Contractors and councils that keep road banks, dam faces and solar parks cut need a remote control tracked lawn mower. The ground is too steep to walk or ride on safely, so the operator must stand clear and steer, set the cutting height and stop the machine from a hand-held transmitter. The machine works outdoors in wet grass, rain and dust, often beside stumps and stones. It travels on a small trailer, passes through field gates and cuts under low panel edges.

If the radio link is lost or the stop button is pressed, both the travel and the blades must stop. Crews work far from mains power, so a machine that has run down must be back at work within 10 minutes. Two people with ordinary hand tools maintain it.

| Item | Target or limit |
|---|---|
| Volume | 300 a year |
| Works cost | 6,500 euros at most |
| Cutting width | 800 mm |
| Cutting height, set by radio | 30 mm or less to 130 mm or more |
| Slope, in any direction | 45 degrees, climbed at 1.5 km/h or more |
| Speed on the level | 3.5 km/h or more |
| Work between stops | 1.5 h or more at full load |
| Length x width x height | 1,300 x 1,350 x 750 mm at most |
| Mass | 320 kg at most |
| Blade tip speed | 96.5 m/s at most (ISO 5395) |
| Blades at rest after a stop command | within 5 s |
| Bumps | 3 g |
| Driven against a stump until the tracks slip | 1,900 N on the front edge |

## Design

**What 45 degrees asks of the tracks**

I design for 255 kg. The pieces as drawn add up to nearer 285 kg, so I check the slope at both. The track has a 60 mm pitch and a 12-tooth sprocket, so one turn moves 0.72 m and the working radius is 114.6 mm. At 255 kg the slope takes 255 x 9.81 x 0.707 / 2 x 0.1146 = 101 N m a side; at 285 kg it takes 113.

**Fuel for energy, electricity for steering**

Full cutting load is about 6.9 kW. For 1.5 hours that is 10.4 kWh. In 240 Wh lead-acid blocks of 5.9 kg it means 44 blocks and 260 kg, which breaks the mass limit. Lithium cells at about 300 euros a kWh would take half the cost aim, and neither recharges in 10 minutes. So a petrol engine does the work.

Hydraulic track motors would need a pump, a cooler and hoses. I choose two electric gearmotors, steered by their difference in speed. The engine turns a 28 V, 70 A generator: 1.96 kW. Climbing at 2 km/h with 285 kg needs 285 x 9.81 x 0.707 x 0.556 = 1.1 kW at the tracks.

**One disc under a vertical crankshaft**

Two 400 mm rotors would shorten the deck but need two spindles and their belts. One 800 mm rotor fits the length, and the crankshaft can carry it directly. The tip limit then sets the engine speed. At 2,300 rpm the blades' outer corners would run at 96.4 m/s, only about 3 rpm below the limit, closer than a governor holds. So the governor is set to 2,200 rpm, unloaded, and sealed on each machine: 92.2 m/s, for about 4 per cent less power.

An engine on the frame would need a belt that follows the deck's travel. I put it on the deck instead. The price is a lifted mass of 88 kg.

Two 4 mm blades of hardened 42CrMo4 swing on a 340 mm disc, so they fold back from a stone. Each weighs about 0.49 kg with its centre 260 mm out, and pulls 0.49 x 0.26 x 230² = 6.7 kN. The bolt's fitted 17 mm shank sees 30 MPa in shear.

An 8 N m spring-applied brake sits on the generator shaft. The belt ratio of about 2.5 makes that 20 N m at the crankshaft.

**Keeping the deck level while it rises**

Vertical slides would clog with grass. Two cranks a side, joined by a tie bar, carry the deck on four hangers. Their 94 mm arms turn 44 degrees each way and move the deck 65 mm up and down from a cut of 85 mm.

A stump at the middle of the deck's front loads the actuators most with the deck up. Each side then takes 432 N of weight on a 68 mm lever and 950 N of push on 65 mm, against the actuator's 62 mm: 1.47 kN. A stump at a corner can put the whole push on one side. At the lowest cut, where the actuator's lever is only 40 mm, that is (1,900 x 65 - 432 x 68) / 40 = 2,350 N, plus about 400 from the gas spring: 2.75 kN. A 1,500 N actuator would fall 1.25 kN short, so I choose one of 4,000 N with a self-locking screw. It is geared lower on the same 60 W motor and moves at 3 mm/s instead of 8, so the whole 102 mm takes 34 seconds; the height is seldom changed while cutting. Buffer springs either side of its trunnion soften shocks, and a 250 N gas spring takes part of the weight.

**From motor to sprocket**

An 800 W motor gives 2.55 N m at 3,000 rpm. Through 48:1 at 96 per cent that is 117 N m rated; the peak is 160. Top speed needs 93 rpm at the sprocket, or about 4,460 at the motor, whose limit is 4,500; the driver weakens the field to reach it.

At peak torque the track pulls the sprocket with 2.84 kN. The sprocket overhangs the outer 6205 bearing by 43.5 mm, and the bearings are 103 mm apart, so the outer one carries 4.0 kN. With a rating of 14 kN it would last about 7,400 hours even at that load. The 25 mm C45 shaft sees 2,840 x 43.5 / 1,534 = 81 MPa in bending. An aluminium housing bolts through an 8 mm motor plate into the reducer, so the reducer's own bearings don't carry the track.

**Wheels, beams and frame**

Each side has two idler axles and two road axles, with a wheel on either side of the beam and the track's guide teeth between them. The undersides of the idlers are 11 mm higher than those of the road wheels, which eases turning but lets the machine rock.

The front idler slides 40 mm. Its spring is set to 3.1 kN, above the 2.7 kN that peak torque astern puts on the idler.

The frame is S235 box section: 40 x 40 x 2 below and 30 x 30 x 2 in the cage. Outriggers are 40 x 40 x 3. With half of 255 kg at 3 g on one outrigger, 114 mm beyond the rail, the stress is 3,750 x 114 / 5,100 = 84 MPa.

The posts that anchor the lift actuators are 30 x 30 x 3. The actuator's pin stands 119 mm above the motor plate that backs them, so its full 4,000 N gives 4,000 x 119 / 2,450 = 194 MPa; a 2 mm wall would see 255 and yield. At the other end the trunnion, drilled for the push rod, sees 27,800 / 119 = 234 MPa, where drawn bar bears some 375.

**Making 300 a year without large tools**

A moulded hood might need a 60,000 euro tool, or 200 euros a machine in the first year. The cost aim speaks against that. Panels are 1.5 mm DC01, laser cut, and folded where they turn a corner; the hatch is turret punched for its stiffening beads. Tubes are sawn and welded in a jig. Folded sheet asks for straight bends and corner reliefs, so the body is faceted.

The 16 wheels repeat enough to pay for casting patterns. Shafts, hubs and pins are turned. Screw slots and 1 mm shims at the hood absorb the welded cage's error. The engine, generator, gearmotors, actuators, tracks and transmitter are bought.

**Petrol, current and moving leads**

The 7 litre tank is tall and narrow and draws from the middle of its floor, which stays covered at 45 degrees down to about 0.7 litre. A welded bulkhead parts it from three 12 V batteries: two make 24 V and one starts the engine.

A 150 A breaker isolates the 24 V string. The stop button opens the contactor and relay coils, so the drives lose power, every brake closes and the ignition is earthed. Loss of radio does the same. Leads to the deck are clipped on the engine stand, and those on the right also on the battery tray, with a free bow for the lift. The fuel hose also has a free length.

**Order of assembly, and reaching things later**

The frame is welded and coated, then receives its lift cranks, actuators and gearmotors. The spindle housings go in from outside, followed by sprockets, tensioners and wheels. The deck is built up with engine and cutter and raised from below on to its hangers, and the tracks are levered on. Batteries, tank, electrics tray and panels follow.

The hatch folds over on to the intake to show the tank and batteries. Two guards come off the engine stand to set the belt; a new belt also means taking off the cutter. Backing off two nuts slackens a track.

**Check against the brief**

- Volume: the processes suit it, but the welding and assembly hours for 300 are still to be worked out; no piece needs a dearer tool than a casting pattern or a steel-rule die.
- Works cost: not costed; parts, labour and the winch must be priced before release. Folded panels, sawn tube, lead-acid batteries and bought drives serve it.
- Cutting width: met, 800 mm.
- Cutting height: met, 20 to 150 mm. If the machine rocks on to its front idlers at the lowest setting, the front blade tips drop to about 6 mm, so that setting is for firm, level ground.
- Slope: missed on grip, which takes a winch that is still to be designed. Torque isn't shown even at 255 kg: 101 N m, or 111 with an assumed rolling resistance of 0.1, against 117 leaves only 5 per cent. At 285 kg with that resistance it needs 125, so a long climb at that mass is missed: the motors can give it only for a time, and the drivers watch their temperature. The winch that grip calls for must take half the slope's pull. Even at 320 kg, where the slope takes 127 N m a side and rolling 13, that leaves the motors about 76. Speed on the slope is to be tested with the winch: at 320 kg with that resistance, 2 km/h needs 1.4 kW at the tracks and rope, and 1.5 km/h needs 1.0, before losses, against 1.96 from the generator. Grip and engine oil supply are to be tested. So is tipping back with the deck up. Slip at 1,900 N is a grip of 1,900 / (255 x 9.81) = 0.76 where 45 degrees needs 1.0, so a winch on an anchored rope must hold the machine on any heading, and haul and stop in step with the tracks at 1.5 km/h or more; its place, mass and cost are to be worked out.
- Speed: 4.0 km/h by calculation, to be tested with the field weakened.
- Work between stops: met by calculation. At 0.35 kg/kWh the engine burns 3.3 litres an hour, so 6.3 usable litres last 1.9 h. Refuelling within 10 minutes needs only 0.63 litre a minute, but a hot engine must cool first, so the whole stop is to be timed.
- Size: met without the winch, 1,164 x 1,186 x 651 mm with the deck at mid height. At either end of its travel the deck stands 26 mm further forward, which makes the length 1,190 mm.
- Mass: met at 255 kg, and at 285 as drawn, which leaves 35 kg for 5 kg of petrol, the winch and the flywheel brake; whether they keep within that is to be checked.
- Tip speed: 92.2 m/s by calculation, with 2,200 rpm as the highest unloaded speed; to be tested. The engine gives about 4 per cent less power than at 2,300, and less still as the governor droops under load; heavy grass is to be tested at that.
- Blade stop: about 2 s estimated, to be tested. The brake acts through the belt; if that breaks, the cutter runs down unbraked and the 5 s are missed. A spring-applied 20 N m brake must act on the engine's flywheel instead; its fit is to be worked out.
- Bumps: outriggers met, 84 MPa, or 105 at 320 kg, against a yield of 235. Lift actuators met, with the most load at the lowest cut: 3 x 432 N on 68 mm against 40 mm is 2.2 kN, less about 0.4 from the gas spring, against a rating of 4.0. The whole machine is to be tested.
- Stump: lift actuators met, with 1.47 of 4.0 kN at the middle of the front. At a corner, where one side can take the whole push, its actuator sees about 2.5 kN with the deck up and 2.75 at the lowest cut. Local denting of the deck front is to be tested.
- Stop on command or lost radio: the circuit is laid out to stop travel and blades, but what a welded contactor or a stuck relay would do must be worked out, and both stops tested.
- Rain and dust: not shown. The control box is IP66 and its cable entry IP65; the contactor, fuse box and switches have no stated rating and need one, or covers, before a spray and dust test.
- Upkeep by two people: not shown. The cutter comes off from below, and a safe way to prop a 285 kg machine isn't in the model yet.

One more compromise: the tracks run outside the cut, so each pass flattens uncut grass on both sides and the passes must overlap.

The model below doesn't yet have the winch or the flywheel brake. Both hold up its release.

design.py (build123d, millimetres) builds the pieces and their assembly, and ends with product, the parts list, where each made piece names the folder of its shop programs. Its other words: bodies: what moves as one, the first standing still; joins: how the copies of a body hold; joints: a tree, each at 0 in the pose drawn; stops: copies that meet at the end of a range; loops: pins that close a linkage; couples: gears, screws, belts and cables; springs: their two ends; cables: drawn only; order: each copy with the way it comes from, and how far; show: about six seconds of the product at work; yearly: how many are made in a year; spec: the ratings, loads, sizes and flows of such a product; drives: what moves each axis. Part 1 of 5:

FILE: design.py
"""Radio-controlled tracked mower, 800 mm cut. X forward, Y left, Z up; the deck stands at mid height."""

from functools import cache
from itertools import groupby
from math import acos, asin, atan2, cos, degrees, hypot, radians, sin, tan

from build123d import *


RIGHT, LEFT = -1, 1
SIDES = (RIGHT, LEFT)
UP = (Align.CENTER, Align.CENTER, Align.MIN)
DOWN = (Align.CENTER, Align.CENTER, Align.MAX)
CUT = Mode.SUBTRACT
CLEAR = {3: 3.4, 4: 4.5, 5: 5.5, 6: 6.6, 8: 9, 10: 11, 16: 17}  # ISO 273 clearance holes
PITCH = {3: 0.5, 4: 0.7, 5: 0.8, 6: 1, 8: 1.25, 10: 1.5, 16: 2}


def sind(a):
    return sin(radians(a))


def cosd(a):
    return cos(radians(a))


def tand(a):
    return tan(radians(a))


# Frame and cage
HALF = 404  # over the tubes
RAIL, CAGE, TUBE_WALL = 40, 30, 2
BELLY_Z = 285
RAIL_TOP = BELLY_Z + RAIL
RAIL_Y, RAIL_Z = HALF - RAIL / 2, BELLY_Z + RAIL / 2
RAIL_IN, CAGE_IN = HALF - RAIL, HALF - CAGE
REAR_X, FRONT_X = -523, 522
RIDGE_X, RIDGE_Z = 5, 633
ROOF_FALL, HOOD_FALL, SWEEP = 9, 13.5, 9.5
REAR_RAIL_END, FRONT_RAIL_START = -320, -135  # the drive housing lies between
NOSE_MITRE = (90 - SWEEP) / 2
SILL_X = FRONT_X - RAIL / 2 * tand(NOSE_MITRE)
PLATE_T, PLATE_X, PLATE_Z = 8, (-400, -35), 245
PLATE_IN = RAIL_IN - PLATE_T
MID_TUBE = (-155, 270)  # x, z
TRAY_TUBE_X, RIDGE_TUBE_S = -372, 60
TOP_TUBE_Z = 529
ANCHOR_TOP, ANCHOR_LAP, ANCHOR_T = 466, 40, 8


def roof_z(x):
    return RIDGE_Z - (RIDGE_X - x) * tand(ROOF_FALL) if x < RIDGE_X else RIDGE_Z - (x - RIDGE_X) * tand(HOOD_FALL)


# Corners of the side cage's centre line, from the rear foot over the ridge to the front foot
RIDGE_MITRE, RIDGE_LEAN = (ROOF_FALL + HOOD_FALL) / 2, (HOOD_FALL - ROOF_FALL) / 2
REAR_MITRE, FRONT_MITRE = (90 - ROOF_FALL) / 2, (90 - HOOD_FALL) / 2
REAR_POST_X, FRONT_POST_X = REAR_X + CAGE / 2, FRONT_X - CAGE / 2
CORNERS = [
    Vector(REAR_POST_X, RAIL_TOP),
    Vector(REAR_POST_X, roof_z(REAR_POST_X) - CAGE / 2 / cosd(ROOF_FALL)),
    Vector(RIDGE_X, RIDGE_Z) - Vector(sind(RIDGE_LEAN), cosd(RIDGE_LEAN)) * (CAGE / 2 / cosd(RIDGE_MITRE)),
    Vector(FRONT_POST_X, roof_z(FRONT_POST_X) - CAGE / 2 / cosd(HOOD_FALL)),
    Vector(FRONT_POST_X, RAIL_TOP),
]
SPANS = [(b - a).length for a, b in zip(CORNERS, CORNERS[1:])]
POST_SCREWS, ROOF_SCREWS, HOOD_SCREWS = (15, 105, 195), (160, 290, 420), (32, 142, 252, 362, 494)  # along their tubes
RAIL_SCREWS = (-481, -78)
RIVET_NUT_D, RIVET_NUT_HEAD, RIVET_NUT_L, RIVET_NUT_THREAD = 7, 9, 10, 5.5  # countersunk M5 rivet nuts, as set

# Undercarriage
TRACK_Y, TRACK_W, TRACK_T, LINKS = 518, 150, 10, 42
CORD, LUG_H, LUG_FLARE, LUG_PHASE = 4.6, 13, 9, -8
LUG_TOP = [(0, 31), (12, 24), (17, 33), (6, 47), (4, 65)]  # half of a three-armed lug: along, across
GUIDE_H, GUIDE_Y, BAR_H = 22, (7, 26), 18
BAR_TIP, BAR_FLANK = 18.5, 20  # the drive bars fill the sprocket's gaps and meet its teeth face to face
DRIVE = (-237, 323)
REAR_IDLER, FRONT_IDLER, ROAD_1, ROAD_2 = (-450, 114), (470, 114), (-148, 90), (121, 90)
AXLES = (REAR_IDLER, ROAD_1, ROAD_2, FRONT_IDLER)
IDLER_R, ROAD_R, WRAP_R = 80, 67, 110
IDLER_HUB_R, ROAD_HUB_R = 45, 34
BEAM_W, BEAM_H, BEAM_WALL, LOWER_WALL, BEAM_TOP = 40, 60, 3, 4, 132
BEAM_Z = BEAM_TOP - BEAM_H / 2
UPPER_BEAM_X, LOWER_BEAM_X, IDLER_BLOCK_L = (-462, -27), (-240, 340), 50
POST_X, LEG_X, BRACE_ANGLE, BRACE_Y, BRACE_L = -65, -340, 17, 478, 325
OUTRIGGER_Z = BELLY_Z - RAIL / 2
SLIDE, SLIDE_PLAY = 40, 1
GUIDE_X, HEAD_X = (185, 440), (LOWER_BEAM_X[1] + SLIDE, 500)
STRAP_X, STRAP_W, STRAP_T = (195, 430), 36, 8
PUSHER_L, PUSHER_H, PUSH_PLATE_T, ROD_PLATE_T = 95, 30, 5, 16
TENSION_Z = BEAM_TOP + SLIDE_PLAY + STRAP_T + PUSHER_H / 2
TENSION_ROD_L, SEAT_D, SEAT_T, SEAT_SPIGOT, SEAT_L, SEAT_BORE = 250, 38, 3, 23, 9, 16.5
TENSION_SPRING = {"outer": 40, "wire": 8, "fitted_length": 92, "free_length": 112, "active_coils": 8}  # 3.1 kN: the idler stands against the 2.7 kN of peak torque astern
SPRING_END = STRAP_X[0] - PUSH_PLATE_T - SEAT_T
SPRING_START = SPRING_END - TENSION_SPRING["fitted_length"]

# Wheels, measured from the middle of the track: two 6004 bearings between a lip and a DIN 472 circlip
AXLE_D, AXLE_L, AXLE_TAP, AXLE_DRILL, SLEEVE_D, SLEEVE_L = 20, 100, 18, 24, 25, 54
B6004, B6205 = (20, 27, 42, 12), (25, 33.6, 52, 15)  # ISO 15: bore, over the inner ring, outside, width
WHEEL_SEAT_D, HOUSING_SEAT_D = B6004[2] - 0.02, B6205[2] - 0.02  # N7
WHEEL_HUB, WHEEL_RIM, WHEEL_WEB, RIM_T, LIP_D = (24, 59), (29, 54), (35, 45), 8, 35
WHEEL_SEAT = (SLEEVE_L / 2, SLEEVE_L / 2 + 2 * B6004[3])
CIRCLIP_D, CIRCLIP_T, CIRCLIP_GROOVE = 44.5, 1.75, 1.85
CAP_D, CAP_T, CAP_BOSS_D, CAP_BOSS = 50, 3, 26, 10

# Track drive, measured from the middle of the machine
TEETH, SPROCKET_TIP_R, SPROCKET_T, TOOTH_W, SPROCKET_WINDOW = 12, 106, 10, (23, 26), (65, 24, 42)  # window: radius, width, degrees
HUB_PCD, HUB_FLANGE_D, HUB_FLANGE_T, HUB_PILOT_D, HUB_NOSE_D, HUB_SEAL_D = 70, 92, 7, 45, 42, 35
HUB_Y = (482, 496, TRACK_Y + SPROCKET_T / 2, 537)  # bearing, pilot, flange, nose
HOUSING_D, HOUSING_FLANGE_D, HOUSING_FLANGE_T, HOUSING_PILOT_D, HOUSING_PCD, HOUSING_BORE = 64, 100, 10, 62, 82, 44
HOUSING_Y = (PLATE_IN + 1, HUB_Y[0] + 10)
SHAFT_D, COLLAR_D, COLLAR_T, SHAFT_Y, SHAFT_THREAD_Y, SPLIT_PIN_Y = 25, 32, 4, (305, 566), 535, 559
KEY, KEY_DEPTH, KEY_Y = (8, 7, 36), 4, (332, 514)  # DIN 6885 A 8 x 7
SPACER_L, SPACER_BORE, END_FLOAT = HUB_Y[0] - RAIL_IN - 2 * B6205[3], 26, 0.3
CLUSTER, MOTOR = (-54, 44), (-33, 95)  # gear centres from the output
CASE_Y, MOTOR_D, MOTOR_L, BRAKE_L = (288, PLATE_IN), 108, 150, 45

# Deck lift
PIVOTS, PIVOT_Z = (20, 400), 353
TIE_L = PIVOTS[1] - PIVOTS[0]
CRANK_TOP, CRANK_ARM, CRANK_R, CRANK_T, CRANK_Y = (-11, 75), (-94, 0), 15, 8, 336.5
LIFT = 65  # each way from a cut of 85
LIFT_ANGLE = degrees(asin(LIFT / -CRANK_ARM[0]))
LUG_T, LUG_X, LUG_TOP_H = 5, (-18, 66), 17
TIE_Y, TIE_W, TIE_T, TIE_TOP, TIE_EDGE, TIE_EAR, TIE_END = 344, 46, 3, 30, 2, 13, 4
TIE_X, TIE_Z = PIVOTS[0] + CRANK_TOP[0], PIVOT_Z + CRANK_TOP[1]
STRUT_FOOT, STRUT_HEAD, STRUT_Y = (45, 4), (301, 13), 353  # from the rear pivot, from the rear tie pin
YOKE_L, YOKE_H, YOKE_X = 46, 36, 165
ACTUATOR_Z = TIE_Z + TIE_TOP + YOKE_H
ANCHOR_X, ACTUATOR_Y = MID_TUBE[0], PLATE_IN - CAGE / 2
ACTUATOR_BODY, ACTUATOR_TIP = (-136, 38), 113
PIN_D, PIN_BORE, PIN_HOLE, PIN_HEAD_D, PIN_HEAD_T, PIN_PLAY = 11.9, 12, 12.2, 22, 3, 0.6
CLIP_GROOVE_D, CLIP_T, CLIP_GROOVE_W, PIN_TAIL = 9, 1.1, 1.15, 2.5  # DIN 6799 - 9
BUSH_SEAT, BUSH_D, BUSH_COLLAR_D, BUSH_L, BUSH_COLLAR = 16, 16.05, 20, 39, 19
BUSH_Y = CRANK_Y + CRANK_T + BUSH_COLLAR
HANGER_T, HANGER_R, HANGER_BOLTS = 6, 15, ((52, -116), (52, -153))
HANGER_Y, ARM_HEAD_Y = CRANK_Y - 1.2 - HANGER_T, CRANK_Y + CRANK_T + 0.2  # with the deck up, hanger and pin stand inside the tie bar
PIVOT_GRIP, ARM_GRIP = HALF - BUSH_Y + BUSH_L, ARM_HEAD_Y - HANGER_Y
TRUNNION_D, TRUNNION_L, TRUNNION_HOLE = 18, 48, 10.5
BUFFER = {"outer": 20, "wire": 4}
REAR_BUFFER = BUFFER | {"fitted_length": YOKE_X - TRUNNION_D / 2 - ACTUATOR_TIP - 4, "free_length": 43.5, "active_coils": 6}
FRONT_BUFFER = BUFFER | {"fitted_length": 70, "free_length": 74, "active_coils": 11}

# Deck, engine and cutter
DECK_T, DECK_Z, DECK_EDGE_Z, DECK_R, DECK_NOSE, DECK_ARC = 3, 175, 75, 418, 598, 1100
CUT_R, CUT_Z, FLAP_GAP = 400, 85, 71  # the gap keeps the blades out of reach of the flaps, front and rear
CUTTER_X = DECK_NOSE + DECK_T - FLAP_GAP - CUT_R
DECK_TAIL, TAIL_HALF, CHUTE_HALF, CHUTE_Z = CUTTER_X - CUT_R - FLAP_GAP, 220, 195, 135  # the cuttings leave at the rear
DECK_SPAN = degrees(asin(DECK_R / DECK_ARC))
DECK_FRONT = DECK_NOSE - DECK_ARC * (1 - cosd(DECK_SPAN))
DECK_LINE = [(DECK_FRONT, DECK_R), (DECK_TAIL + DECK_R - TAIL_HALF, DECK_R), (DECK_TAIL, TAIL_HALF)]  # left half
DECK_LINE += [(x, -y) for x, y in DECK_LINE[::-1]]
BAND_Z, SKIRT_Z, SKIRT_T, SKIRT_BOLT_Z, SKIRT_SLIT_Z, SKIRT_SLIT_W, FLAPS = (145, 215), (72, 213), 5, 198, 178, 5, 10
SKIRT_BOLTS = [8 * k - 20 for k in range(6)]  # degrees
BAND_CORNER = 30
REAR_FLAPS, FLAP_TOP, FLAP_BOLTS = 5, 170, [(y, 154) for y in (-180, -60, 60, 180)]  # y, z
SKID_W, SKID_T, SKID_RAKE, SKID_NOSE, SKID_UPTURN = 14, 4, 1.5, 30, 30  # raked, to clear the ground when the machine rocks on to its front idlers
SKID_RISE = (DECK_FRONT - SKID_NOSE - CUTTER_X) * tand(SKID_RAKE)
SKID_LINE = [(CUTTER_X, 0), (DECK_FRONT - SKID_NOSE, SKID_RISE), (DECK_FRONT, SKID_RISE + SKID_NOSE * tand(SKID_UPTURN))]
ARMS = [x + CRANK_ARM[0] for x in PIVOTS]
BRACKET_T, BRACKET_X, BRACKET_H, BRACKET_EAR, SHIM_T = 8, (-74, 500), 35, (50, 80), 2  # the shims take up the weldments' error in width
BRACKET_HOLES = [(x + dx, PIVOT_Z + dz) for x in ARMS for dx, dz in HANGER_BOLTS]
EXHAUST, EXHAUST_D, EXHAUST_END = (225, 215, 16), 26, 285  # from the engine's mounting face; it blows forward, over the deck and out under the nose
STAND_T, STAND_X, STAND_HALF, STAND_H, STAND_FOOT = 4, (5, 310), 310, 49, 38  # a beam from one deck bracket to the other
GUARD_T, GUARD_H, GUARD_TAB, GUARD_SCREW = 2, 40, 32, (292, 25)  # y, and height over the deck
STAND_BOLTS = [(x, y) for x in (STAND_X[0] - 25, STAND_X[1] + 25) for y in (-270, 0, 270)]
WELD_NUT_HOLE = 10.5  # DIN 929 M8, for its collar
ENGINE_Z, ENGINE_PCD, SHAFT_HOLE = DECK_Z + STAND_H, 254, 70  # SAE J609 vertical-shaft flange
CRANK_D, CRANK_L, CRANK_KEY, KEY_START = 25.4, 80.2, (6.35, 6.35, 63.5), 4  # SAE J609 shaft 1 x 3 5/32 in, 1/4 in key
CRANK_BOLT, CRANK_BOLT_L = 11.11, 88.9  # 7/16-20 UNF x 3 1/2 in
GENERATOR, GENERATOR_EARS, GENERATOR_SLOT, GENERATOR_H = (CUTTER_X + 80, -248), 72, 24, 150  # ahead of the oil filter's way out
BRAKE_D, BRAKE_H, BRAKE_PCD, BRAKE_SHAFT, BRAKE_FLAT = 100, 42, 88, 15, 6  # the cutter's brake, on the generator
PULLEY_R, SMALL_PULLEY_R, PULLEY_W, PULLEY_L, PULLEY_HUB_D, PULLEY_Z = 72, 30, 16, 30, 50, 190
BELT_W, BELT_H, GROOVE_H, GROOVE_ANGLE = 9.7, 8, 11, 19  # ISO 4183 SPZ groove
BLADE_T, BLADE_W, BLADE_TIP, BLADE_EDGE, BEVEL, BLADE_LAND = 4, 60, CUT_R - 1, 160, 25, 0.4
BLADE_PIVOT, BLADE_EYE, BLADE_PLAY = 140, 25.3, 0.5  # each blade swings back from a stone on one shouldered bolt
BLADE_SWING = [-115.1, 100.8]  # until its wing meets the disc
JOURNAL_D, SHANK_D, SHANK_HOLE, BOLT_HEAD, BOLT_THREAD = 25, 16.97, 17, (36, 5), 26  # head: flats, height
WING_L, WING_LEG, WING_ANGLE, WING_R, WING_Y = 100, 22, 25, 10, 8
DISC_D, DISC_T, DISC_PCD = 340, 6, 70
DISC_Z = CUT_Z + BLADE_T + BLADE_PLAY
ADAPTER_D, ADAPTER_FLANGE_D, ADAPTER_FLANGE_T, ADAPTER_SPIGOT, ADAPTER_RELIEF = 45, 90, 12, DISC_T + 0.5, (27, 22)
ADAPTER_L = PULLEY_Z - DISC_Z - DISC_T
CLAMP_D, CLAMP_T, CLAMP_PILOT, CLAMP_HOLE = 50, 6, ADAPTER_RELIEF[0] - 0.2, 11.5  # it seats on the hub's spigot, clear of the disc
CLAMP_Z = DISC_Z + DISC_T - ADAPTER_SPIGOT - CLAMP_T
SERVO, SERVO_EARS, SERVO_SHAFT = (105, -161, 130), 25, 10  # from the engine's mounting face
SERVO_PLATE_T, SERVO_PLATE_SCREWS = 3, [(81, -141), (97, -141)]  # on the engine's control bracket
LEVER_L, LEVER_TOP, LEVER_POST, LINK_L, LINK_T = 24, 15, (4.4, 2.3), 30, 2

# Panels
SKIN = 1.5
PANEL_SLOT, HOOD_PLAY, HOOD_SHIM = (9.5, 7), 1, (5.3, 15)  # slots, and shims picked to suit, take up the coat and the error of the welded cage
HOOD_REAR, HOOD_SIDE_L, HOOD_DROP, HOOD_LIP = 2, 541, 30, 13  # along the hood from the ridge
HOOD_TIP = HOOD_SIDE_L + HALF * tand(SWEEP) / cosd(HOOD_FALL)
HOOD_SLOTS, HOOD_SLOT_W = [(455, 0, 145), (455, 122, 85), (455, -122, 85), (455, 207, 65), (455, -207, 65), (482, 0, 82)], 8  # s, y, length
INTAKE_S, INTAKE_W, INTAKE_H, INTAKE_HOLE, INTAKE_BOSS, SLATS = 224, 255, 24, 223, 12, 20
INTAKE_SCREWS = [(0, 120), (0, -120), (120, 120), (120, 0), (120, -120)]
HINGE_S, HINGE_H, HINGE_Y, HINGE_W, HINGE_LEAF, HINGE_SCREWS = -3, 10, 195, 50, 42, [(28, -15), (28, 15)]
HATCH_FALL, HATCH_X, HATCH_HALF, HATCH_LIP, LATCH_PLAY = 8, (-398, -6), 370, 14, 0.6
INTAKE_EDGE = Vector(INTAKE_S - INTAKE_W / 2 - HINGE_S, INTAKE_H - HINGE_H)  # from the hinge; the open hatch lies on it
HATCH_OPEN = round(180 + HOOD_FALL + HATCH_FALL - degrees(atan2(INTAKE_EDGE.Y, INTAKE_EDGE.X) - asin(HINGE_H / INTAKE_EDGE.length)), 1)
BEAD_H, BEAD_R = 2, 2
BEADS = [((-188, -208), (-188, 208), 6), ((-93, -138), (-93, 138), 6)]  # ends of the flat top, its width
BEADS += [((-183, s * 220), (-183, s * 315), 22) for s in SIDES] + [((-168, s * 207), (-97, s * 148), 6) for s in SIDES]  # parted by narrow lands
LATCH_X, LATCH_WINDOW, PAN_FLANGE, LATCH_SCREW_Y = -333, (48, 100), 18, 31
PAN_X, PAN_DEPTH, PAN_DRAIN = (-28, 46), 32, (-19, 40)  # room to hook the fingers under the paddle or the window's front edge
PADDLE, KEEPER = (24, 44, 4.5), (40, 17, 5)
SIDE_EDGE, ARCH, ARCH_R = [(-63, BELLY_Z), (-60, 400), (-38, 542), (-8, 603), (0, roof_z(0))], (-238, 330), 145
VENT, VENT_SLOT, VENT_PITCH = (-442, 431), (41, 9), (47, 16)
PORT, PORT_HOLE, PORT_EARS = (-340, 503), (24, 18), 21
NOSE_X, LAMP_Y, LAMP_Z, LAMP_WINDOW, LAMP_EARS = 518, 280, 430, (140, 40), 82
NOSE_TIP = NOSE_X + CAGE_IN * tand(SWEEP)
SHELF_T, SHELF_X, SHELF_CURB = 2, (REAR_X + 2, -396, -372), 11
SHELF_Z = TOP_TUBE_Z + CAGE / 2 + SHELF_T
PANEL_X, PANEL_HALF, PANEL_Z = REAR_X + CAGE, 372, (348, 513)
PANEL_SCREWS = [(y, z) for z in (362, 502) for y in (-340, 0, 340)]
STOP, KEY_SWITCH, METER, SWITCH_HOLE, METER_HOLE = (-10, 468), (-115, 416), (-272, 467), 22.3, (64, 28)  # IEC 60947-5-1, 22 mm
STRIP_Z = (488, 538)
TRANSMITTER_X = -450

# Electrics bay and battery tray
TRAY_T, TRAY_FRONT, TRAY_HALF, TRAY_WALL, TRAY_LIP = 2, -354, 369, 157, 50
TRAY_Z, TRAY_X = RAIL_TOP + TRAY_T, -438
CLINCH, CLINCH_SHANK = {4: (5.4, 7.9, 2), 5: (6.4, 8.7, 2), 6: (8.7, 11, 4)}, 0.9  # self-clinching nuts: hole, body, height
TRAY_SCREWS = [(-363, y) for y in (-300, -120, 120, 300)]
FAN, FAN_T, FAN_HOLES, FAN_HOLE = 80, 25, 71.5, 76
DRIVER_Y, DRIVER_HOLES = 275, (70, 138)
BOX, BOX_X, BOX_WALL, LID_H, BOX_BOSS, BOX_SEAL = (130, 180, 76), -421, 2.5, 10, 10, 1.5
BOX_SCREWS, LID_SCREWS = (44, 130), (116, 166)
ENTRY_WINDOW, ENTRY_Z, ENTRY_PITCH = (146, 30), 54, (14, 13)
ENTRIES = [  # the leads that pass the box's front wall, and their diameters: lower and upper row, from right to left
    {"minus": 4, "key": 4, "right driver": 3, "starter fuse": 4, "solenoid": 4, "engine": 6, "right fan": 3, "brake": 4, "servo": 3, "left fan": 3},
    {"receiver": 3, "stop": 6, "right lift": 6, "left lift": 6, "meter": 4, "right lamp": 10, "left lamp": 10, "left driver": 3, "contactor": 4},
]
BOARD, BOARD_T, BOARD_HOLES = (100, 160), 1.6, [(x, y) for x in (-45, 45) for y in (-75, 0, 75)]
BOARD_PLUGS = {"J1": (35, -55), "J2": (35, -28), "J3": (35, -1), "J4": (35, 40), "J5": (-34, -62), "J6": (-34, -44), "J7": (-34, 44), "J8": (-34, 62)}
HEADER_H, PLUG_H = (11.85, 8.7), (13, 3)  # 5.08 mm terminals, XH connectors
CONTACTOR_Y, FUSE_Y, MINUS_Y, RECEIVER_Y, UNIT_EARS = 120, -130, -182, 174, 40
BAY_T, BAY_X, BAY_Y, BAY_H, BAY_LIP, BAY_WING = 3, (-208, -28), (-165, 286), 215, (110, 22), (-130, 320)
BAY_MID, BAY_Z = sum(BAY_X) / 2, MID_TUBE[1] + RAIL / 2
BATTERY, BATTERY_Y, BATTERY_PITCH, BATTERY_BOLT_Y, BAR = (181, 77, 167), 152, 77, 122, (30, 264, 4)
BATTERY_RODS = [(BAY_MID, BATTERY_Y + s * BATTERY_BOLT_Y) for s in SIDES]
BATTERY_ROD_L, ROD_SLEEVE_D, PAD_T = 190, 2 * BATTERY_BOLT_Y - 3 * BATTERY_PITCH, (BAY_X[1] - BAY_X[0] - BATTERY[0]) / 2 + BAY_T
TANK, TANK_WALL, TANK_BOSS, TANK_BOLTS = (165, 170, 278), 2.5, 4, [(-55, 190), (55, 190)]  # tall, so that it feeds on a slope; bolts: x, z in each side
TANK_SIDE = TANK[1] / 2 + TANK_BOSS
TANK_X, TANK_Y = -124, BAY_Y[0] + BAY_T + TANK_SIDE
BULKHEAD_T, BULKHEAD_H, BULKHEAD_Y = 2, 290, TANK_Y + TANK_SIDE
BREAKER, BREAKER_EARS = (-175, 538), 32  # x, z on the bulkhead
SOLENOID = (-80, 298)

# Cable clips
CONDUIT_D, BUNDLE_D, CLIP_W, CLIP_WALL, CLIP_TAB = 10, 16, 12, 2.5, 2
ROOF_CLIPS = [(1, 310), (2, 20), (2, 300), (2, 440)]  # under the cage: which tube, how far along
WALL_CLIP = (-180, 392)  # x, z on the battery tray's right wall
POST_W, POST_H, POST_HOLE, CABLE_POSTS = 30, 150, 140, ((35, -165), (35, 240))  # on the engine stand


# ---------------------------------------------------------------- places


def across(s, x, y, z, turn=0):
    """On side s, y from the middle, with Z pointing outboard; turn is about the machine's Y."""
    return Pos(x, s * y, z) * Rot(0, turn, 0) * Rot(-90 * s, 0, 0)


def inward(s, x, y, z, turn=0):
    return across(-s, x, -y, z, turn)


def upright(s, x, y, z, t=0, turn=0):
    """A plate drawn as seen from the right, lying between y and y + t on side s."""
    return Pos(x, s * (y + t / 2) + t / 2, z) * Rot(90, 0, 0) * Rot(0, 0, turn)


def level(s, x, y, z, turn=0):
    """A tube lying flat, with Y outboard."""
    return Pos(x, s * y, z) * Rot(90 - 90 * s, 0, 0) * Rot(0, 0, turn)


def forward(s, x, y, z):
    return Pos(x, s * y, z) * Rot(0, 90, 0)


def crosswise(x, half, z):
    return Pos(x, -half, z) * Rot(0, 0, 90)


def cage_place(s, k, y=HALF - CAGE / 2):
    run = CORNERS[k + 1] - CORNERS[k]
    return upright(s, CORNERS[k].X, y, CORNERS[k].Y, turn=degrees(atan2(run.Y, run.X)))


def on_cage(k, along):
    return tuple(CORNERS[k] + (CORNERS[k + 1] - CORNERS[k]).normalized() * along)[:2]


def circle_of(pcd, count=4, start=45):
    return [(pcd / 2 * cosd(start + 360 * k / count), pcd / 2 * sind(start + 360 * k / count)) for k in range(count)]


def grid_of(x, y):
    return [(a * x / 2, b * y / 2) for a in SIDES for b in SIDES]


FLIP = Rot(180, 0, 0)
HOOD = Pos(RIDGE_X, 0, RIDGE_Z) * Rot(0, HOOD_FALL, 0)
HINGE = HOOD * Pos(HINGE_S, 0, SKIN + HINGE_H)
HATCH = Pos(HINGE.position) * Rot(0, -HATCH_FALL, 0)
LIP_Z = (HATCH * Pos(HATCH_X[0], 0, -HINGE_H - HATCH_LIP)).position.Z
PAN_Z = -HINGE_H - SKIN - PAN_DEPTH
KEEPER_AT = (SHELF_X[2] - 2 * SHELF_T, 0, LIP_Z - SHELF_T - KEEPER[1])  # its front lower edge
SIDE_SCREWS = [*(on_cage(0, a) for a in POST_SCREWS), *(on_cage(1, a) for a in ROOF_SCREWS), *((x, RAIL_Z) for x in RAIL_SCREWS)]
STRUT_A = Vector(PIVOTS[0] + STRUT_FOOT[0], PIVOT_Z + STRUT_FOOT[1])
STRUT_B = Vector(TIE_X + STRUT_HEAD[0], TIE_Z + STRUT_HEAD[1])
STRUT_RISE = degrees(atan2((STRUT_B - STRUT_A).Y, (STRUT_B - STRUT_A).X))


def lamp_place(s):
    """On the back of the nose panel, Z pointing into the machine."""
    return Pos(NOSE_TIP - LAMP_Y * tand(SWEEP), s * LAMP_Y, LAMP_Z) * Rot(0, 0, s * SWEEP) * Rot(0, -90, 0) * Rot(0, 0, 90) * Pos(0, 0, SKIN)


def on_panel(y, z, out=SKIN):
    return Pos(PANEL_X - out, y, z) * Rot(0, -90, 0) * Rot(0, 0, 90)


def on_band(angle, r, z=SKIRT_BOLT_Z):
    """On the deck's curved front, r outside the band's inner face, Z pointing forward."""
    return Pos(DECK_NOSE - DECK_ARC, 0, z) * Rot(0, 0, angle) * Pos(DECK_ARC + r, 0, 0) * Rot(0, 90, 0)


# The track wraps these wheels, clockwise as seen from the right
WRAP = [(DRIVE, WRAP_R), (FRONT_IDLER, IDLER_R), (ROAD_2, ROAD_R), (ROAD_1, ROAD_R), (REAR_IDLER, IDLER_R)]


def wrap_normals(wheels):
    """For each run of a band round the wheels, the direction that points outward."""
    return [degrees(atan2(b[1] - a[1], b[0] - a[0]) + acos((ra - rb) / hypot(b[0] - a[0], b[1] - a[1]))) for (a, ra), (b, rb) in zip(wheels, wheels[1:] + wheels[:1])]


def on_wheel(wheel, angle, out=0):
    return Vector(wheel[0]) + Vector(cosd(angle), sind(angle)) * (wheel[1] + out)


def wrap_line(wheels, out=0):
    normals, edges = wrap_normals(wheels), []
    for k, wheel in enumerate(wheels):
        arrive, leave = normals[k - 1], normals[k]
        edges.append(Edge.make_three_point_arc(*(on_wheel(wheel, a, out) for a in (arrive, arrive - (arrive - leave) % 360 / 2, leave))))
        edges.append(Edge.make_line(on_wheel(wheel, leave, out), on_wheel(wheels[(k + 1) % len(wheels)], leave, out)))
    return Wire(edges)


@cache
def link_places():
    """One plane for each link of the track, on its inner face: X along it, Z outward."""
    cord = wrap_line(WRAP, CORD)
    places = []
    for k in range(LINKS):
        u = (k / LINKS + LUG_PHASE / cord.length) % 1
        along = cord.tangent_at(u)
        out = Vector(-along.Y, along.X)
        places.append(Plane(cord.position_at(u) - out * CORD, x_dir=along, z_dir=out))
    return places


SPROCKET_TURN = degrees(atan2(link_places()[1].z_dir.Y, link_places()[1].z_dir.X)) % (360 / TEETH)  # a gap meets each drive bar


# ---------------------------------------------------------------- features that many pieces share


def holes(d, points, plane=Plane.XY, depth=2000):
    """Holes square to the plane, reaching depth to both sides of it."""
    with Locations(*(plane.location * Pos(p) for p in points)):
        Cylinder(d / 2, 2 * depth, mode=CUT)


def boss(d, z0, z1, at=(0, 0), plane=Plane.XY, mode=Mode.ADD):
    with Locations(plane.location * Pos(*at, z0)):
        Cylinder(d / 2, z1 - z0, align=UP, mode=mode)


def block(x, y, z, mode=Mode.ADD):
    with Locations((sum(x) / 2, sum(y) / 2, z[0])):
        Box(x[1] - x[0], y[1] - y[0], z[1] - z[0], align=UP, mode=mode)


def pad(w, h, r, z0, z1, at=(0, 0), mode=Mode.ADD, taper=0):
    with BuildSketch(Plane.XY.offset(z0)) as sketch:
        with Locations(at):
            RectangleRounded(w, h, r)
    extrude(sketch.sketch, z1 - z0, mode=mode, taper=taper)


def broken(points):
    """An outline of (r, z) corners; a third number is the chamfer at that corner."""
    out = []
    for k, p in enumerate(points):
        here = Vector(p[:2])
        ways = [(Vector(q[:2]) - here).normalized() for q in (points[k - 1], points[(k + 1) % len(points)])]
        out += [tuple(here + way * p[2])[:2] for way in ways] if len(p) > 2 else [p]
    return out


def turned(points, mode=Mode.ADD):
    with BuildSketch(Plane.XZ) as sketch:
        Polygon(*broken(points), align=None)
    revolve(sketch.sketch, Axis.Z, mode=mode)


def tapped(d, depth, drilled, z, way):
    """A blind thread from the end face at z, with its tap drill running on to a point."""
    core = (d - PITCH.get(d, 1.5)) / 2
    turned([(0, z), (d / 2, z), (d / 2, z + way * depth), (core, z + way * depth), (core, z + way * drilled), (0, z + way * (drilled + core * tand(20)))], CUT)


def folded(line, t, r):
    """The section of a folded sheet whose right-hand face follows the line; r is the inside radius of its bends."""
    points = [Vector(p) for p in line]
    ways = [(b - a).normalized() for a, b in zip(points, points[1:])]
    lefts = [Vector(-w.Y, w.X) for w in ways]
    other = [p + (a + b) * (t / (1 + a.dot(b))) for p, a, b in zip(points, lefts[:1] + lefts, lefts + lefts[-1:])]
    section = Face(Wire.make_polygon(points + other[::-1]))
    for p, q, a, b in zip(points[1:], other[1:], ways, ways[1:]):
        for corner, radius in zip((p, q), (r + t, r) if a.cross(b).Z > 0 else (r, r + t)):
            section = section.fillet_2d(radius, [min(section.vertices(), key=lambda v: (Vector(v) - corner).length)])
    return section


def flange(a, b, z, t, r, leg, way=-1, angle=90):
    """Bends a flange up (1) or down (-1) from the edge a to b of a sheet that lies left of it, between z and z + t."""
    along = (Vector(b) - Vector(a)).normalized()
    out = Vector(along.Y, -along.X)
    plane = Plane((*a, z + t * (way < 0)), x_dir=out, z_dir=along * -way)
    root = (r + t) * tand(angle / 2)
    section = folded([(-t, 0), (root, 0), (root + leg * cosd(angle), leg * sind(angle))], t, r)
    add(Solid.extrude(plane * section, Vector(b) - Vector(a)))


def tube_of(w, h, wall, length, start=0, end=0):
    """What the saw cuts: box section w across and h high, along X, mitred across w."""
    return {"w": w, "h": h, "wall": wall, "r": 1.5 * wall, "length": length, "start": start, "end": end}


def tube(cut):
    w, h, wall, r = (cut[k] for k in ("w", "h", "wall", "r"))
    with BuildSketch(Plane.YZ.offset(-w)) as section:
        RectangleRounded(w, h, r)
        RectangleRounded(w - 2 * wall, h - 2 * wall, r - wall, mode=CUT)
    extrude(section.sketch, cut["length"] + 2 * w)
    split(bisect_by=Plane((0, 0, 0), z_dir=(1, -tand(cut["start"]), 0)))
    split(bisect_by=Plane((cut["length"], 0, 0), z_dir=(-1, tand(cut["end"]), 0)))


# ---------------------------------------------------------------- frame

RAIL_BOX, CAGE_BOX, BEAM_BOX = (RAIL, RAIL, TUBE_WALL), (CAGE, CAGE, TUBE_WALL), (BEAM_W, BEAM_W, BEAM_WALL)
REAR_SILL_X = REAR_X + RAIL / 2
UPPER_Z, UPPER_TOP = BEAM_TOP + BEAM_W / 2, BEAM_TOP + BEAM_W
REAR_RAIL = tube_of(*RAIL_BOX, REAR_RAIL_END - REAR_SILL_X, -45)
FRONT_RAIL = tube_of(*RAIL_BOX, SILL_X - FRONT_RAIL_START, 0, NOSE_MITRE)
REAR_SILL = tube_of(*RAIL_BOX, 2 * RAIL_Y, -45, 45)
NOSE_SILL = tube_of(*RAIL_BOX, RAIL_Y / cosd(SWEEP), -NOSE_MITRE, SWEEP)
CROSS_TUBE = tube_of(*RAIL_BOX, 2 * PLATE_IN)
REAR_POST = tube_of(*CAGE_BOX, SPANS[0], 0, REAR_MITRE)
REAR_ROOF_TUBE = tube_of(*CAGE_BOX, SPANS[1], -REAR_MITRE, RIDGE_MITRE)
FRONT_ROOF_TUBE = tube_of(*CAGE_BOX, SPANS[2], -RIDGE_MITRE, FRONT_MITRE)
FRONT_POST = tube_of(*CAGE_BOX, SPANS[3], -FRONT_MITRE)
ROOF_CROSS_TUBE = tube_of(*CAGE_BOX, 2 * CAGE_IN)
ANCHOR_POST = tube_of(CAGE, CAGE, BEAM_WALL, ANCHOR_TOP - BAY_Z)
OUTRIGGER = tube_of(*BEAM_BOX, TRACK_Y - RAIL_IN, -45)
BEAM_POST = tube_of(*BEAM_BOX, OUTRIGGER_Z - UPPER_TOP, 0, 45)
REAR_OUTRIGGER = tube_of(*BEAM_BOX, TRACK_Y - BEAM_W / 2 - RAIL_Y, -45)
REAR_LEG = tube_of(*BEAM_BOX, BELLY_Z - UPPER_Z, 0, 45)
BRACE = tube_of(*RAIL_BOX, BRACE_L, -BRACE_ANGLE)
UPPER_BEAM = tube_of(*BEAM_BOX, UPPER_BEAM_X[1] - UPPER_BEAM_X[0])
LOWER_BEAM = tube_of(BEAM_H, BEAM_W, LOWER_WALL, LOWER_BEAM_X[1] - LOWER_BEAM_X[0])
IDLER_BLOCK = tube_of(*BEAM_BOX, IDLER_BLOCK_L)
IDLER_HEAD = tube_of(BEAM_H, BEAM_W, LOWER_WALL, HEAD_X[1] - HEAD_X[0])
IDLER_GUIDE = tube_of(*(v - 2 * (LOWER_WALL + SLIDE_PLAY) for v in (BEAM_H, BEAM_W)), BEAM_WALL, GUIDE_X[1] - GUIDE_X[0])
PUSHER = tube_of(PUSHER_H, BEAM_W, BEAM_WALL, PUSHER_L)
ROAD_HOLES = [(x - LOWER_BEAM_X[0], z - BEAM_Z) for x, z in (ROAD_1, ROAD_2)]
BLOCK_HOLE = (IDLER_BLOCK_L / 2, REAR_IDLER[1] - BEAM_TOP + BEAM_W / 2)
HEAD_HOLE = (FRONT_IDLER[0] - HEAD_X[0], FRONT_IDLER[1] - BEAM_Z - SLIDE_PLAY)
TRAY_TUBE_HOLES = [(y + PLATE_IN, TRAY_TUBE_X - x) for x, y in TRAY_SCREWS]
OUTER_WALL, TOP_WALL = Plane((0, RAIL / 2, 0), x_dir=(1, 0, 0), z_dir=(0, 1, 0)), Plane.XY.offset(RAIL / 2)
CAGE_WALLS = [Plane((0, 0, s * CAGE / 2), x_dir=(1, 0, 0), z_dir=(0, 0, s)) for s in SIDES]
UNDER_WALL = Plane.XZ.offset(CAGE / 2)


def nut_seats(wall, points):
    """Countersunk holes for rivet nuts, through one wall of a tube."""
    with Locations(*(wall.location * Pos(p) for p in points)):
        CounterSinkHole(RIVET_NUT_D / 2, RIVET_NUT_HEAD / 2, 2 * TUBE_WALL, 90)


def make_cage_tube(cut, screws, k):
    """Both side walls are drilled, so that one piece serves left and right."""
    with BuildPart() as part:
        tube(cut)
        for wall in CAGE_WALLS:
            nut_seats(wall, [(a, 0) for a in screws])
        for along in (a for which, a in ROOF_CLIPS if which == k):
            nut_seats(UNDER_WALL, [(along, 0)])
    return part.part


def make_tube(cut, d=0, points=()):
    """A sawn tube, with holes through both walls."""
    with BuildPart() as part:
        tube(cut)
        if points:
            holes(d, points)
    return part.part


def make_rear_rail():
    with BuildPart() as part:
        tube(REAR_RAIL)
        nut_seats(OUTER_WALL, [(RAIL_SCREWS[0] - REAR_SILL_X, 0)])
    return part.part


def make_front_rail():
    with BuildPart() as part:
        tube(FRONT_RAIL)
        nut_seats(OUTER_WALL, [(RAIL_SCREWS[1] - FRONT_RAIL_START, 0)])
    return part.part


def make_tray_tube():
    with BuildPart() as part:
        tube(CROSS_TUBE)
        nut_seats(TOP_WALL, TRAY_TUBE_HOLES)
    return part.part


def make_rear_sill():
    return make_tube(REAR_SILL)


def make_nose_sill():
    return make_tube(NOSE_SILL)


def make_cross_tube():
    return make_tube(CROSS_TUBE)


def make_rear_post():
    return make_cage_tube(REAR_POST, POST_SCREWS, 0)


def make_rear_roof_tube():
    return make_cage_tube(REAR_ROOF_TUBE, ROOF_SCREWS, 1)


def make_front_roof_tube():
    return make_cage_tube(FRONT_ROOF_TUBE, HOOD_SCREWS, 2)


def make_front_post():
    return make_tube(FRONT_POST)


def make_roof_cross_tube():
    return make_tube(ROOF_CROSS_TUBE)


def make_anchor_post():
    return make_tube(ANCHOR_POST)


def make_outrigger():
    return make_tube(OUTRIGGER)


def make_beam_post():
    return make_tube(BEAM_POST)


def make_rear_outrigger():
    return make_tube(REAR_OUTRIGGER)


def make_rear_leg():
    return make_tube(REAR_LEG)


def make_brace():
    return make_tube(BRACE)


def make_upper_beam():
    return make_tube(UPPER_BEAM)


def make_lower_beam():
    return make_tube(LOWER_BEAM, SLEEVE_D, ROAD_HOLES)


def make_idler_block():
    return make_tube(IDLER_BLOCK, SLEEVE_D, [BLOCK_HOLE])


def make_idler_head():
    return make_tube(IDLER_HEAD, SLEEVE_D, [HEAD_HOLE])


def make_idler_guide():
    return make_tube(IDLER_GUIDE)


def make_pusher():
    return make_tube(PUSHER)


def make_anchor_lug():
    """Drawn about the actuator's rear pin."""
    with BuildPart() as part:
        with BuildSketch():
            Circle(CAGE / 2)
            Rectangle(CAGE, ACTUATOR_Z - ANCHOR_TOP + ANCHOR_LAP, align=(Align.CENTER, Align.MAX))
        extrude(amount=ANCHOR_T)
        holes(PIN_HOLE, [(0, 0)])
    return part.part


def make_motor_plate():
    """Bridges the gap in the rail, carries the reducer, and backs the outrigger and the rear leg; drawn about the drive axis."""
    x0, x1 = (x - DRIVE[0] for x in PLATE_X)
    low, top, post, r = PLATE_Z - DRIVE[1], RAIL_TOP - DRIVE[1], MID_TUBE[0] + RAIL / 2 - DRIVE[0], HOUSING_FLANGE_D / 2 + 2
    with BuildPart() as part:
        with BuildSketch() as sketch:
            Polygon((x0, low), (x1, low), (x1, top), (post, top), (post, r), (0, r), (0, top), (x0, top), align=None)
            Circle(r)
            fillet([v for v in sketch.vertices() if v.X > 1 or v.X < -r - 1], 5)
        extrude(amount=PLATE_T)
        holes(HOUSING_PILOT_D + 0.4, [(0, 0)])
        holes(CLEAR[8], circle_of(HOUSING_PCD))
    return part.part


def make_pivot_lug(strut=False):
    with BuildPart() as part:
        with BuildSketch() as sketch:
            foot = RAIL_TOP - PIVOT_Z
            Polygon((LUG_X[0], foot), (LUG_X[1], foot), (LUG_X[1], LUG_TOP_H), (LUG_X[0], LUG_TOP_H), align=None)
            fillet(sketch.vertices().group_by(Axis.Y)[-1], LUG_TOP_H - 1)
        extrude(amount=LUG_T)
        holes(PIN_HOLE, [(0, 0)])
        if strut:
            holes(8.4, [STRUT_FOOT])
    return part.part


def make_strut_lug():
    return make_pivot_lug(strut=True)


# ---------------------------------------------------------------- undercarriage

SLEEVE_BORE = AXLE_D + 0.03
CAP = [(CLEAR[10] / 2, 0), (CAP_BOSS_D / 2, 0, 0.5), (CAP_BOSS_D / 2, CAP_BOSS), (CAP_D / 2, CAP_BOSS), (CAP_D / 2, CAP_BOSS + CAP_T, 0.5), (CLEAR[10] / 2, CAP_BOSS + CAP_T)]
SEAT = [(SEAT_BORE / 2, 0), (SEAT_D / 2, 0), (SEAT_D / 2, SEAT_T), (SEAT_SPIGOT / 2, SEAT_T), (SEAT_SPIGOT / 2, SEAT_L, 1), (SEAT_BORE / 2, SEAT_L)]
AXLE = [(0, -AXLE_L / 2), (AXLE_D / 2, -AXLE_L / 2, 1), (AXLE_D / 2, AXLE_L / 2, 1), (0, AXLE_L / 2)]
WHEEL_DRAFT, WHEEL_FILLET = 5, 3


def make_axle_sleeve():
    with BuildPart() as part:
        Cylinder(SLEEVE_D / 2, SLEEVE_L)
        holes(SLEEVE_BORE, [(0, 0)])
    return part.part


def make_axle():
    with BuildPart() as part:
        turned(AXLE)
        for s in SIDES:
            tapped(10, AXLE_TAP, AXLE_DRILL, s * AXLE_L / 2, -s)
    return part.part


def make_axle_cap():
    with BuildPart() as part:
        turned(CAP)
    return part.part

def wheel_section(r, hub, stock=0):
    """Half the section of a dished wheel, solid to the axis; stock lies on the hub's outer face and on the tread."""
    (h0, h1), (r0, r1), (w0, w1), lean = WHEEL_HUB, WHEEL_RIM, WHEEL_WEB, tand(WHEEL_DRAFT)
    inner, back, mid = r - RIM_T, B6004[2] / 2 + 8, sum(WHEEL_WEB) / 2
    tread = [(r + stock, r0), (r + stock + 0.4, mid), (r + stock, r1)] if stock else [(r, r0), (r, r1)]
    corners = [(0, h0), (back, h0), (back + (w0 - h0) * lean, w0), (inner - (w0 - r0) * lean, w0), (inner, r0), *tread]
    corners += [(inner, r1), (inner - (r1 - w1) * lean, w1), (hub + (h1 - w1) * lean, w1), (hub - stock * lean, h1 + stock), (0, h1 + stock)]
    section = Face(Wire.make_polygon(corners))
    return Plane.XZ * section.fillet_2d(WHEEL_FILLET, [v for v in section.vertices() if v.Y in WHEEL_WEB])


WHEEL_BORE = [(0, WHEEL_HUB[0]), (LIP_D / 2, WHEEL_HUB[0]), (LIP_D / 2, WHEEL_SEAT[0]), (WHEEL_SEAT_D / 2, WHEEL_SEAT[0]), (WHEEL_SEAT_D / 2, WHEEL_HUB[1] - 1), (WHEEL_SEAT_D / 2 + 1, WHEEL_HUB[1]), (0, WHEEL_HUB[1])]


def make_wheel(r, hub):
    with BuildPart() as part:
        revolve(wheel_section(r, hub), Axis.Z)
        turned(WHEEL_BORE, CUT)
        boss(CIRCLIP_D, WHEEL_SEAT[1], WHEEL_SEAT[1] + CIRCLIP_GROOVE, mode=CUT)
    return part.part


def make_idler_wheel():
    return make_wheel(IDLER_R, IDLER_HUB_R)


def make_road_wheel():
    return make_wheel(ROAD_R, ROAD_HUB_R)


def make_rod_plate():
    """Closes the upper beam and takes the M16 tension rod."""
    with BuildPart() as part:
        Box(BEAM_W, BEAM_W, ROD_PLATE_T, align=UP)
        holes(16, [(UPPER_Z - TENSION_Z, 0)])
    return part.part


def make_push_plate():
    with BuildPart() as part:
        pad(PUSHER_H, BEAM_W, 4, 0, PUSH_PLATE_T)
        holes(CLEAR[16], [(0, 0)])
    return part.part


def make_push_strap():
    with BuildPart() as part:
        pad(STRAP_X[1] - STRAP_X[0], STRAP_W, 3, 0, STRAP_T)
    return part.part


def make_spring_seat():
    with BuildPart() as part:
        turned(SEAT)
    return part.part


def make_spring(spring):
    with BuildPart() as part:
        boss(spring["outer"], 0, spring["fitted_length"])
        holes(spring["outer"] - 2 * spring["wire"], [(0, 0)])
    return part.part


def make_tension_spring():
    return make_spring(TENSION_SPRING)


# ---------------------------------------------------------------- track drive

FLANGE_Y = RAIL_IN + HOUSING_FLANGE_T
BEARING_Y = (RAIL_IN, HUB_Y[0] - B6205[3])
INNER_SHOULDER = BEARING_Y[0] + B6205[3] + END_FLOAT  # the hub's nut clamps the inner rings only
HOUSING = [(HOUSING_PILOT_D / 2, HOUSING_Y[0], 1), (HOUSING_PILOT_D / 2, RAIL_IN), (HOUSING_FLANGE_D / 2, RAIL_IN, 0.5), (HOUSING_FLANGE_D / 2, FLANGE_Y, 0.5), (HOUSING_D / 2, FLANGE_Y), (HOUSING_D / 2, HOUSING_Y[1], 1)]
HOUSING += [(HOUSING_SEAT_D / 2, HOUSING_Y[1], 1), (HOUSING_SEAT_D / 2, BEARING_Y[1]), (HOUSING_BORE / 2, BEARING_Y[1]), (HOUSING_BORE / 2, INNER_SHOULDER), (HOUSING_SEAT_D / 2, INNER_SHOULDER), (HOUSING_SEAT_D / 2, HOUSING_Y[0], 1)]
SHAFT = [(0, SHAFT_Y[0]), (SHAFT_D / 2, SHAFT_Y[0], 1), (SHAFT_D / 2, RAIL_IN - COLLAR_T), (COLLAR_D / 2, RAIL_IN - COLLAR_T), (COLLAR_D / 2, RAIL_IN), (SHAFT_D / 2, RAIL_IN)]
SHAFT += [(SHAFT_D / 2, SHAFT_THREAD_Y, 1), (8, SHAFT_THREAD_Y), (8, SHAFT_Y[1], 1.5), (0, SHAFT_Y[1])]
HUB = [(SHAFT_D / 2, HUB_Y[0], 0.5), (HUB_SEAL_D / 2, HUB_Y[0], 1), (HUB_SEAL_D / 2, HUB_Y[1]), (HUB_PILOT_D / 2, HUB_Y[1], 1), (HUB_PILOT_D / 2, HUB_Y[2]), (HUB_FLANGE_D / 2, HUB_Y[2])]
HUB += [(HUB_FLANGE_D / 2, HUB_Y[2] + HUB_FLANGE_T, 0.5), (HUB_NOSE_D / 2, HUB_Y[2] + HUB_FLANGE_T), (HUB_NOSE_D / 2, HUB_Y[3], 1), (SHAFT_D / 2, HUB_Y[3])]
SPACER = [(SPACER_BORE / 2, 0), (COLLAR_D / 2, 0), (COLLAR_D / 2, SPACER_L), (SPACER_BORE / 2, SPACER_L)]
HUB_KEYWAY = SHAFT_D / 2 + KEY[1] - KEY_DEPTH + 0.3
HUB_BOLTS = circle_of(HUB_PCD, start=0)


def make_drive_housing():
    with BuildPart() as part:
        turned(HOUSING)
        holes(CLEAR[8], circle_of(HOUSING_PCD))
    return part.part


def make_drive_shaft():
    with BuildPart() as part:
        turned(SHAFT)
        with BuildSketch(Plane.YZ.offset(SHAFT_D / 2 - KEY_DEPTH)):
            with Locations(*((0, y) for y in KEY_Y)):
                SlotOverall(KEY[2], KEY[0], rotation=90)
        extrude(amount=KEY[1], mode=CUT)
        holes(4, [(0, SPLIT_PIN_Y)], Plane.YZ)
    return part.part


def make_bearing_spacer():
    with BuildPart() as part:
        turned(SPACER)
    return part.part


def make_drive_hub():
    with BuildPart() as part:
        turned(HUB)
        block((0, HUB_KEYWAY), (-KEY[0] / 2, KEY[0] / 2), (HUB_Y[0], HUB_Y[3]), CUT)
        holes(CLEAR[10], HUB_BOLTS)
    return part.part


def make_sprocket():
    root = WRAP_R - BAR_H
    radius, width, span = SPROCKET_WINDOW
    with BuildPart() as part:
        with BuildSketch():
            Circle(root)
            with PolarLocations(0, TEETH, 180 / TEETH):
                Polygon((root - 2, -TOOTH_W[1] / 2), (SPROCKET_TIP_R, -TOOTH_W[0] / 2), (SPROCKET_TIP_R, TOOTH_W[0] / 2), (root - 2, TOOTH_W[1] / 2), align=None)
            with PolarLocations(0, 4):
                SlotArc(Edge.make_circle(radius, start_angle=45 - span / 2, end_angle=45 + span / 2), width, mode=CUT)
        extrude(amount=SPROCKET_T)
        holes(HUB_PILOT_D + 0.4, [(0, 0)])
        holes(10, HUB_BOLTS)
    return part.part


# ---------------------------------------------------------------- deck lift

CRANK_EYES = [(0, 0), CRANK_ARM, CRANK_TOP]
LONG_BUSH = [(PIN_BORE / 2, 0, 0.5), (BUSH_COLLAR_D / 2, 0), (BUSH_COLLAR_D / 2, BUSH_COLLAR), (BUSH_D / 2, BUSH_COLLAR), (BUSH_D / 2, BUSH_L, 0.5), (PIN_BORE / 2, BUSH_L)]
ARM_BUSH = [(PIN_BORE / 2, -1), (BUSH_COLLAR_D / 2, -1), (BUSH_COLLAR_D / 2, 0), (BUSH_D / 2, 0), (BUSH_D / 2, CRANK_T, 0.5), (PIN_BORE / 2, CRANK_T, 0.5)]
TRUNNION = [(0, -PIN_HEAD_T), (PIN_HEAD_D / 2, -PIN_HEAD_T, 0.8), (PIN_HEAD_D / 2, 0), (TRUNNION_D / 2, 0), (TRUNNION_D / 2, TRUNNION_L, 1), (0, TRUNNION_L)]


def make_lift_crank():
    with BuildPart() as part:
        with BuildSketch():
            add(Face(wrap_line([(eye, CRANK_R) for eye in CRANK_EYES])))
            with BuildSketch(mode=CUT) as window:
                Polygon(*CRANK_EYES[::-1], align=None)
                offset(amount=-8)
                fillet(window.vertices(), 5)
        extrude(amount=CRANK_T, dir=(0, 0, 1))
        holes(BUSH_SEAT, CRANK_EYES)
    return part.part


def make_long_bush():
    with BuildPart() as part:
        turned(LONG_BUSH)
    return part.part


def make_arm_bush():
    with BuildPart() as part:
        turned(ARM_BUSH)
    return part.part


def pin_outline(grip):
    tip = grip + PIN_PLAY + CLIP_GROOVE_W + PIN_TAIL - 1
    return [(0, -PIN_HEAD_T), (PIN_HEAD_D / 2, -PIN_HEAD_T, 0.8), (PIN_HEAD_D / 2, 0), (PIN_D / 2, 0), (PIN_D / 2, tip, 0.5), (0, tip)]


def make_pin(grip):
    groove = grip + PIN_PLAY
    with BuildPart() as part:
        turned(pin_outline(grip))
        turned([(CLIP_GROOVE_D / 2, groove), (PIN_D, groove), (PIN_D, groove + CLIP_GROOVE_W), (CLIP_GROOVE_D / 2, groove + CLIP_GROOVE_W)], CUT)
    return part.part


def make_pivot_pin():
    return make_pin(PIVOT_GRIP)


def make_tie_pin():
    return make_pin(TIE_W)


def make_arm_pin():
    return make_pin(ARM_GRIP)
